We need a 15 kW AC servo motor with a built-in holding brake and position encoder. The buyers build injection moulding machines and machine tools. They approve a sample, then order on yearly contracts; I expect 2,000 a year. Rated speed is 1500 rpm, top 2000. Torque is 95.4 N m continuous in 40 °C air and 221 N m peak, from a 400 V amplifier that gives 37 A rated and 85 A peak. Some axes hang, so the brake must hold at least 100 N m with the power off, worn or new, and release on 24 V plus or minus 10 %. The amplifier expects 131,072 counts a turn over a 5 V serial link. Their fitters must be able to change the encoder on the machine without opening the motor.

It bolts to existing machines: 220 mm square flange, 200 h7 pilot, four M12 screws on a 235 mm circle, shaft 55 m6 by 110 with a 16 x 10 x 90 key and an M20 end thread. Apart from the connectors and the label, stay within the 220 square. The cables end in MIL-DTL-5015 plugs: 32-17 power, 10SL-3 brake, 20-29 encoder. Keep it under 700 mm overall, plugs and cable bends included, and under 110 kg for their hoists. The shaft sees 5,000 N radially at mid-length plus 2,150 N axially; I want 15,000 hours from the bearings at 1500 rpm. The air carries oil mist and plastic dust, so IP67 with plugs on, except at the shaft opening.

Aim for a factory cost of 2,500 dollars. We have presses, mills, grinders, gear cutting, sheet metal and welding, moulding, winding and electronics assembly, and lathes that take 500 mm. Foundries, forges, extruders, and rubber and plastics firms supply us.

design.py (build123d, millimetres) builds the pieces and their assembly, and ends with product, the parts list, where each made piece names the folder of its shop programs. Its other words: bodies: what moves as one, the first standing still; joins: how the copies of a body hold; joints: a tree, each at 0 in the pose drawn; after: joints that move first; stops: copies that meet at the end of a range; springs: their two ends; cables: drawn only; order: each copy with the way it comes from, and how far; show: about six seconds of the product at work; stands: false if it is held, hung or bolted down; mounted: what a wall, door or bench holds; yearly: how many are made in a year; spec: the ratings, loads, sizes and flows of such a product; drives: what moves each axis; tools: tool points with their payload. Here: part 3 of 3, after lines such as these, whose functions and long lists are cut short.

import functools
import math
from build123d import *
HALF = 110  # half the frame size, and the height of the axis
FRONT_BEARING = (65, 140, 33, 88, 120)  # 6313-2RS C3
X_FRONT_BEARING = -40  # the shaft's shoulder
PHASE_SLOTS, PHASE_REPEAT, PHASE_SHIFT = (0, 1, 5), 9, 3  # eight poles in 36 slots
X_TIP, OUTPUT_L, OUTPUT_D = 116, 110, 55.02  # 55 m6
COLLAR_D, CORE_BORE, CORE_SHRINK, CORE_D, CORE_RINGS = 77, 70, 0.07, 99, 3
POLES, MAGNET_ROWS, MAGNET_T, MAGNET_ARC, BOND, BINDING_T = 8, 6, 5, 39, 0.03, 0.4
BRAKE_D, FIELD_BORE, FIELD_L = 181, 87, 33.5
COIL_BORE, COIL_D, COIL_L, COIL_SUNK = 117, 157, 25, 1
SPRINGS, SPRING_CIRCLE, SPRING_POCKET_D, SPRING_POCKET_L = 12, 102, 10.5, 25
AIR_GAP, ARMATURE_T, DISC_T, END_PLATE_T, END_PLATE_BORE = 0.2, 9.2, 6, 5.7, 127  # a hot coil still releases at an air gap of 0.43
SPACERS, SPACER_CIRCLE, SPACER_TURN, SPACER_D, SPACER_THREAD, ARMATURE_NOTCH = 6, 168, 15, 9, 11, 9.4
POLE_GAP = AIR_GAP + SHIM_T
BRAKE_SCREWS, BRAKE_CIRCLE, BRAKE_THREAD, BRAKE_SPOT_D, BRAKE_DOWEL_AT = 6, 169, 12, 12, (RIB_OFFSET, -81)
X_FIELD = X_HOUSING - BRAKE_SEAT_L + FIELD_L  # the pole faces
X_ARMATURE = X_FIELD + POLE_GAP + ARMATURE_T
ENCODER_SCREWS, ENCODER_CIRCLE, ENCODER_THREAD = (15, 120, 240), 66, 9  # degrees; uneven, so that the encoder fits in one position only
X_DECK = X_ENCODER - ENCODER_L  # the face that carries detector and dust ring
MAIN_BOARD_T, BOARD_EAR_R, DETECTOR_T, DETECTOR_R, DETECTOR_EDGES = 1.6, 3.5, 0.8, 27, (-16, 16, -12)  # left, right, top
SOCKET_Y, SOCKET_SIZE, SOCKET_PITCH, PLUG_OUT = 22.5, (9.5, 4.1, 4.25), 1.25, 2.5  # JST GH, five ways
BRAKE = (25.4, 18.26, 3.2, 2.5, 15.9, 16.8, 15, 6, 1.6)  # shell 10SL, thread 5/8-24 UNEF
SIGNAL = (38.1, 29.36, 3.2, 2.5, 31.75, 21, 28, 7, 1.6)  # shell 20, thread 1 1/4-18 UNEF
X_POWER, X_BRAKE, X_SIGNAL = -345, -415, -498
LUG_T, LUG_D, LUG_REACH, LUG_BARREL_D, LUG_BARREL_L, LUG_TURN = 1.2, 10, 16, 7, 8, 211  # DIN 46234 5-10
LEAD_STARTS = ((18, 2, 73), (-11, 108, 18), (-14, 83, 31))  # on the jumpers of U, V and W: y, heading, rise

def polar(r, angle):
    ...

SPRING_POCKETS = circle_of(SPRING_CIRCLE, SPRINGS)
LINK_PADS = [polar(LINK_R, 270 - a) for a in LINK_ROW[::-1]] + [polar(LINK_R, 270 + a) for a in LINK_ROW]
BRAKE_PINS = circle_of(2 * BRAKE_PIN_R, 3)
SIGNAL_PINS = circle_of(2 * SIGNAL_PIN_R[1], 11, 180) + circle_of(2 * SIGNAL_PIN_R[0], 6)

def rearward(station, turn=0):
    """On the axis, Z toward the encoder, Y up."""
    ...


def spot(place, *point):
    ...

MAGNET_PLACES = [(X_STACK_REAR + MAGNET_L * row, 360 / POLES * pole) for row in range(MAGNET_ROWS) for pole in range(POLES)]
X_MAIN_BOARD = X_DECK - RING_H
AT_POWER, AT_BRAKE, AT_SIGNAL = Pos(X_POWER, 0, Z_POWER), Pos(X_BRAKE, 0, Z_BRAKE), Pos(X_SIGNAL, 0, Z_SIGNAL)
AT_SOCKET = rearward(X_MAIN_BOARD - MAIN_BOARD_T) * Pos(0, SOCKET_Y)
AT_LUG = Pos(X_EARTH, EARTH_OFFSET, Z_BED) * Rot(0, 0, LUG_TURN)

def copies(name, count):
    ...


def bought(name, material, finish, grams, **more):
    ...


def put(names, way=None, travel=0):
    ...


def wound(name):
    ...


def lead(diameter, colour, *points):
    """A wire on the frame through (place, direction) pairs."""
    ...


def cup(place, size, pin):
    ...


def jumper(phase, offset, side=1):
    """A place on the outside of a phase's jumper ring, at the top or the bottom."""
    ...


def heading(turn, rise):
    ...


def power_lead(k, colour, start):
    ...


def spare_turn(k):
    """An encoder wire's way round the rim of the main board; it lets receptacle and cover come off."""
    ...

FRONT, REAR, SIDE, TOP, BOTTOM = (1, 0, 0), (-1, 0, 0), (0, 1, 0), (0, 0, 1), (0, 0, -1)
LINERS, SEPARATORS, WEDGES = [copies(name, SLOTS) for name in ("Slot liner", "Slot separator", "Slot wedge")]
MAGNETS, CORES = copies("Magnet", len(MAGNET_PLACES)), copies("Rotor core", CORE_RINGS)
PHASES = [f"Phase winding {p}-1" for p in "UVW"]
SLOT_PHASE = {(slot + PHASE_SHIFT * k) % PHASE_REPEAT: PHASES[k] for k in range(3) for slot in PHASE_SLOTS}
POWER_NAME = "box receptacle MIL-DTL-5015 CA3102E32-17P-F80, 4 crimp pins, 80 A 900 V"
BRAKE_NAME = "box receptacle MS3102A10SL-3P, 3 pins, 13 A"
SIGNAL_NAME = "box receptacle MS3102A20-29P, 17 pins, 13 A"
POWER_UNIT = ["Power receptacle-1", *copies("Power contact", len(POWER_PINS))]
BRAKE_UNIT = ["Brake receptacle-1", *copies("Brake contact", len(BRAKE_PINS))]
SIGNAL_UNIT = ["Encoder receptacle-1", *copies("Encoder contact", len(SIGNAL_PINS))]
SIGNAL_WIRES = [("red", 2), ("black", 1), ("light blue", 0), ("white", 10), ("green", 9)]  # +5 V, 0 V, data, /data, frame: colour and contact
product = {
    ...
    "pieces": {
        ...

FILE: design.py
        "Board plug": bought("JST GH plug GHR-05V-S, 5 pins, keyed", "PA6", "white plastic", 0.1),

        "Power receptacle": bought(POWER_NAME, "aluminium", "#2a2b27 paint", 95),
        "Power contact": bought(POWER_NAME, "brass", "silver", 7),
        "Contact sleeve": bought("heat-shrink sleeve 9.5 / 4.8, 7 long, 600 V", "PE", "black plastic", 0.1),
        "Brake receptacle": bought(BRAKE_NAME, "aluminium", "#2a2b27 paint", 10),
        "Brake contact": bought(BRAKE_NAME, "brass", "silver", 0.4),
        "Encoder receptacle": bought(SIGNAL_NAME, "aluminium", "#2a2b27 paint", 32),
        "Encoder contact": bought(SIGNAL_NAME, "brass", "silver", 0.5),
        "Power receptacle gasket": bought("flange gasket for MS3102 shell 32, 1 mm", "rubber NBR", "black rubber", 2),
        "Brake receptacle gasket": bought("flange gasket for MS3102 shell 10SL, 1 mm", "rubber NBR", "black rubber", 0.5),
        "Encoder receptacle gasket": bought("flange gasket for MS3102 shell 20, 1 mm", "rubber NBR", "black rubber", 1),
        "Power dust cap": bought("push-on dust cap for thread 2-18", "TPE", "#262626 plastic", 18),
        "Brake dust cap": bought("push-on dust cap for thread 5/8-24", "TPE", "#262626 plastic", 2.5),
        "Earth lug": bought("ring terminal DIN 46234, 10 mm2, M5", "copper", "tin", 3),
    },
    "bodies": {
        "frame": ["Housing-1"],
        "rotor": ["Shaft-1", "Output key-1", *copies("Balance ring", 2), *CORES, *MAGNETS, "Magnet binding-1", "Front bearing inner ring-1", "Rear bearing inner ring-1", "Front circlip-1", "Rear circlip-1",
                  "Hub key-1", "Brake hub-1", "Hub circlip-1", "Friction disc-1", "Coupling-1", *copies("Set screw", 2), "Encoder shaft-1", "Code disc-1", *copies("Encoder bearing inner ring", 2)],
        "armature": ["Armature-1"],
    },
    "joins": [
        ["Stator lamination-1", "Housing-1", "press"],  # shrunk in
        ["Stator pin-1", "Housing-1", "press"],
        *[[name, "Stator lamination-1", "glue"] for name in copies("End insulator", 2)],  # baked varnish bonds them to the stack, and all that lies in its slots
        *[[name, end, "glue"] for name in LINERS for end in copies("End insulator", 2)], *[[*pair, "glue"] for caps in (SEPARATORS, WEDGES) for pair in zip(caps, LINERS)],
        *[[SLOT_PHASE[k % PHASE_REPEAT], name, "glue"] for k, name in enumerate(LINERS)],
        *[[name, phase, "tie"] for name in copies("End turn tape", 2) + copies("Phase paper", 2) for phase in PHASES],
        *[[name, "Housing-1", "press"] for name in copies("Dowel", 2)], ["Dowel-3", "Field core-1", "press"],
        ["Rating label-1", "Housing-1", "glue"],
        *[[name, "Shaft-1", "press"] for name in (*CORES, *copies("Balance ring", 2), "Front bearing inner ring-1", "Rear bearing inner ring-1", "Brake hub-1", "Output key-1", "Hub key-1")],
        *[[name, CORES[-1 - k // POLES * CORE_RINGS // MAGNET_ROWS], "glue"] for k, name in enumerate(MAGNETS)],
        *[["Magnet binding-1", name, "glue"] for name in copies("Balance ring", 2)],
        *[[name, "Shaft-1", "snap"] for name in ("Front circlip-1", "Hub circlip-1", "Rear circlip-1")],
        ["Brake coil-1", "Field core-1", "glue"],  # potted
        ["Residual shim-1", "Field core-1", "glue"],
        *[[name, "Encoder housing-1", "glue"] for name in copies("Encoder bearing outer ring", 2)],
        *[[name, "Encoder shaft-1", "glue"] for name in (*copies("Encoder bearing inner ring", 2), "Code disc-1")],
        ["Emitter-1", "Main board-1", "solder"], ["Board socket-1", "Main board-1", "solder"],
        ["Board plug-1", "Board socket-1", "press"],  # it also latches
        *[[*pair, "press"] for pair in zip(copies("Contact sleeve", 4), POWER_UNIT[1:])],  # shrunk on
        ["Power dust cap-1", "Power receptacle-1", "press"], ["Brake dust cap-1", "Brake receptacle-1", "press"],
    ],
    "joints": [
        {"name": "shaft", "type": "hinge", "on": "frame", "moves": "rotor", "at": [X_FRONT_BEARING + FRONT_BEARING[2] / 2, 0, HALF], "axis": list(FRONT), "after": {"brake": AIR_GAP}},
        {"name": "brake", "type": "slide", "on": "frame", "moves": "armature", "at": [X_ARMATURE, 0, HALF], "axis": list(REAR), "range": [0, AIR_GAP]},
    ],
    "stops": [{"joint": "brake", "at": 0, "between": ["Armature-1", "Friction disc-1"]}, {"joint": "brake", "at": AIR_GAP, "between": ["Armature-1", "Residual shim-1"]}],
    "springs": [{"copy": name, "from": ["armature", spot(rearward(X_FIELD + POLE_GAP), *p)], "to": ["frame", spot(rearward(X_FIELD - SPRING_POCKET_L), *p)]} for name, p in zip(copies("Brake spring", SPRINGS), SPRING_POCKETS)],
    "drives": [{"joint": "shaft", "by": [PHASES[0], MAGNETS[0]], "rated": 95.4, "peak": 221, "speed": 12000, "brake": True}],
    "tools": [{"on": "Shaft-1", "at": [X_TIP - OUTPUT_L / 2, 0, HALF], "payload_kg": 500}],
    # Supply rails; breaker, amplifier with its overload trip, contactor, stop circuit and brake relay stand in the machine's cabinet.
    #   Motor: 400 V three-phase from the amplifier, 37 A rated, 85 A peak: power contacts A, B, C, 8 mm2 leads to U, V, W, star point inside; D to the earth lug.
    #   Brake: 24 V DC, 1.5 A, from the brake relay, no polarity: two brake contacts, 0.5 mm2 leads to the coil.
    #   Encoder: 5 V DC, 0.1 A, from the amplifier: five encoder contacts (5 V, 0 V, RS-485 pair, frame) to the main board's plug.
    #   Detector: 5 V, 0 V, pairs for sine, cosine and index, two pole signals and the light monitor, twelve wires between the boards; the emitter is soldered into the main board.
    # The brake's leads are 40 mm longer than drawn, for soldering on the bench; the rest lies in the block
    "cables": [
        *[power_lead(k, colour, (jumper(k, y), heading(*angles))) for k, (colour, (y, *angles)) in enumerate(zip(("red", "white", "blue"), LEAD_STARTS))],
        power_lead(3, "green", (spot(AT_LUG, LUG_REACH, 0, LUG_BARREL_D / 2), heading(LUG_TURN, 0))),
        *[lead(3, "white", (jumper(k, 0, -1), REAR), (jumper(k + 1, 0, -1), REAR)) for k in range(2)],
        *[lead(1.8, "yellow", ((X_BRAKE, math.copysign(1, p[1]), HALF + COIL_D / 2), TOP), ((X_BRAKE, math.copysign(1, p[1]), HALF + BRAKE_D / 2), TOP), (cup(AT_BRAKE, BRAKE, p), TOP)) for p in BRAKE_PINS[1:]],
        *[lead(1, colour, (spot(AT_SOCKET, SOCKET_PITCH * (2 - k), SOCKET_SIZE[1] / 2 + PLUG_OUT, SOCKET_SIZE[2] / 2), TOP), *spare_turn(k), (cup(AT_SIGNAL, SIGNAL, SIGNAL_PINS[pin]), TOP)) for k, (colour, pin) in enumerate(SIGNAL_WIRES)],
        *[lead(0.8, "grey", (spot(rearward(X_DECK - DETECTOR_T), *p), REAR), (spot(rearward(X_MAIN_BOARD), *p), REAR)) for p in LINK_PADS],
    ],
    "order": [
        put("Housing-1"), put("Stator pin-1", TOP, 30),
        {"group": "stator", "steps": [put("Stator lamination-1"), put("End insulator-1", REAR, 5), put("End insulator-2", FRONT, 5), put(LINERS, FRONT, 280), put(SEPARATORS, FRONT, 280),
                                      *map(wound, PHASES), *map(wound, copies("Phase paper", 2)), put(WEDGES, FRONT, 310), *map(wound, copies("End turn tape", 2))]},
        put("@stator", REAR, 345),
        put("Dowel-1", FRONT, 20), put("Dowel-2", REAR, 20),
        {"group": "rotor", "steps": [
            put("Shaft-1"), put("Balance ring-1", REAR, 415), *[put(name, REAR, 400) for name in CORES], put("Balance ring-2", REAR, 140),
            *[put(name, (0, *[round(v, 4) for v in polar(1, turn + MAGNET_ARC / 2)]), 15) for name, (_, turn) in zip(MAGNETS, MAGNET_PLACES)], wound("Magnet binding-1"),
            put("Hub key-1", SIDE, 15), put("Brake hub-1", REAR, 115), put("Hub circlip-1", REAR, 85), put(["Rear bearing inner ring-1", "Rear bearing outer ring-1"], REAR, 45), put("Rear circlip-1", REAR, 20),
            put("Bearing retainer-1", FRONT, 170), put(["Front bearing inner ring-1", "Front bearing outer ring-1"], FRONT, 165), put("Front circlip-1", FRONT, 130),
            {"group": "flange", "steps": [put("Front flange-1"), put("Spigot O-ring-1", REAR, 15)]}, put("@flange", FRONT, 165), put(copies("Retainer sealing ring", 4), FRONT, 20), put(copies("Retainer screw", 4), FRONT, 55)]},
        put("@rotor", FRONT, 455), put(copies("Lock washer", 4), FRONT, 25), put(copies("Front frame screw", 4), FRONT, 55),
        put("Coupling-1", REAR, 15), put("Set screw-1", SIDE, 10),
        # The brake is built and bolted into the bracket on the bench; a toothed mandrel centres the disc while the spacer screws are drawn
        {"group": "bracket", "steps": [
            put("Rear bracket-1"), put("Wave washer-1", FRONT, 95),
            {"group": "brake", "steps": [
                put("Field core-1"), put("Dowel-3", REAR, 15), put("Brake coil-1", FRONT, 30), put("Residual shim-1", FRONT, 5), put(copies("Brake spring", SPRINGS), FRONT, 30), put(copies("Brake spacer", SPACERS), FRONT, 10),
                put("Armature-1", FRONT, 25), put("Friction disc-1", FRONT, 15), put("End plate-1", FRONT, 10), put(copies("Spacer screw", SPACERS), FRONT, 40)]},
            put("@brake", FRONT, 75), put(copies("Brake sealing ring", BRAKE_SCREWS), REAR, 40), put(copies("Brake screw", BRAKE_SCREWS), REAR, 60),
            put("Block gasket-1", TOP, 10), put("Brake connector block-1", TOP, 20), put(copies("Block screw", 4), TOP, 30),
            put("Brake receptacle gasket-1", TOP, 10), put(BRAKE_UNIT, TOP, 20), put(copies("Brake receptacle screw", 4), TOP, 25),
            put("Spigot O-ring-2", FRONT, 15), put("Cover O-ring-1", REAR, 15)]},
        put("@bracket", REAR, 120), put(copies("Lock washer", 8)[4:], REAR, 10), put(copies("Rear frame screw", 4), REAR, 95),
        {"group": "encoder", "steps": [
            put("Encoder housing-1"), put(["Encoder bearing inner ring-2", "Encoder bearing outer ring-2"], REAR, 15), put("Bearing spacer-1", REAR, 15), put("Encoder wave washer-1", REAR, 15),
            put(["Encoder bearing inner ring-1", "Encoder bearing outer ring-1"], REAR, 15),
            put("Detector board-1", REAR, 10), put(copies("Detector screw", 2), REAR, 10), put("Encoder shaft-1", REAR, 25), put("Code disc-1", REAR, 10), put("Dust ring-1", REAR, 15),
            {"group": "main board", "steps": [put("Main board-1"), put("Board socket-1", REAR, 10), put("Emitter-1", FRONT, 10)]}, put("@main board", REAR, 15), put(copies("Board screw", 3), REAR, 20)]},
        put("@encoder", REAR, 25), put(copies("Encoder screw", len(ENCODER_SCREWS)), REAR, 50), put("Set screw-2", SIDE, 40), put("Board plug-1", TOP, 10),
        put("Encoder cover-1", REAR, 50), put(copies("Cover screw", 4), REAR, 55),
        put("Encoder receptacle gasket-1", TOP, 10), put(SIGNAL_UNIT, TOP, 25), put(copies("Encoder receptacle screw", 4), TOP, 35),
        put("Earth lug-1", TOP, 10), put("Earth lock washer-1", TOP, 15), put("Earth screw-1", TOP, 25), put("Pedestal gasket-1", TOP, 20), put("Power pedestal-1", TOP, 20),
        put("Power receptacle gasket-1", TOP, 10), {"group": "power inlet", "steps": [put(POWER_UNIT), put(copies("Contact sleeve", 4), BOTTOM, 10)]}, put("@power inlet", TOP, 25),
        put(copies("Toothed washer", 4), TOP, 25), put(copies("Pedestal screw", 4), TOP, 70),
        put("Rating label-1", TOP, 10), put("Output key-1", SIDE, 15), put("Power dust cap-1", TOP, 30), put("Brake dust cap-1", TOP, 20),
    ],
    "show": [{"move": {"brake": AIR_GAP}, "seconds": 0.5}, {"move": {"shaft": 1080}, "seconds": 2.5}, {"move": {"shaft": 990}, "seconds": 0.6}, {"move": {"shaft": 1080}, "seconds": 0.6},
             {"move": {"shaft": 0}, "seconds": 2}, {"move": {"brake": 0}, "seconds": 0.5}],
    "stands": False,
    "mounted": ["Front flange-1"],
    "spec": {
        "ip": 67,  # with its plugs on, and but for the shaft's opening, which has no oil seal
        "size": [635, 220, None], "grams": 100000, "volts": 400, "watts": 15000, "mates": [["Front flange-1", "PCD 235"], ["Shaft-1", "M20"]],
        "loads": [{"on": "Shaft-1", "newtons": 5000, "way": list(BOTTOM), "at": [X_TIP - OUTPUT_L / 2, 0, HALF]}, {"on": "Shaft-1", "newtons": 2150, "way": list(REAR), "at": [X_TIP, 0, HALF]},
                  {"joint": "shaft", "newton_metres": 221}],
        "work": [{"drive": "brake", "by": "motor", "out": "brake", "travel": AIR_GAP, "rated": 4700}],  # the motor is the coil, which pulls so at 21.6 V and 110 C against 2890 N of springs
    },
}
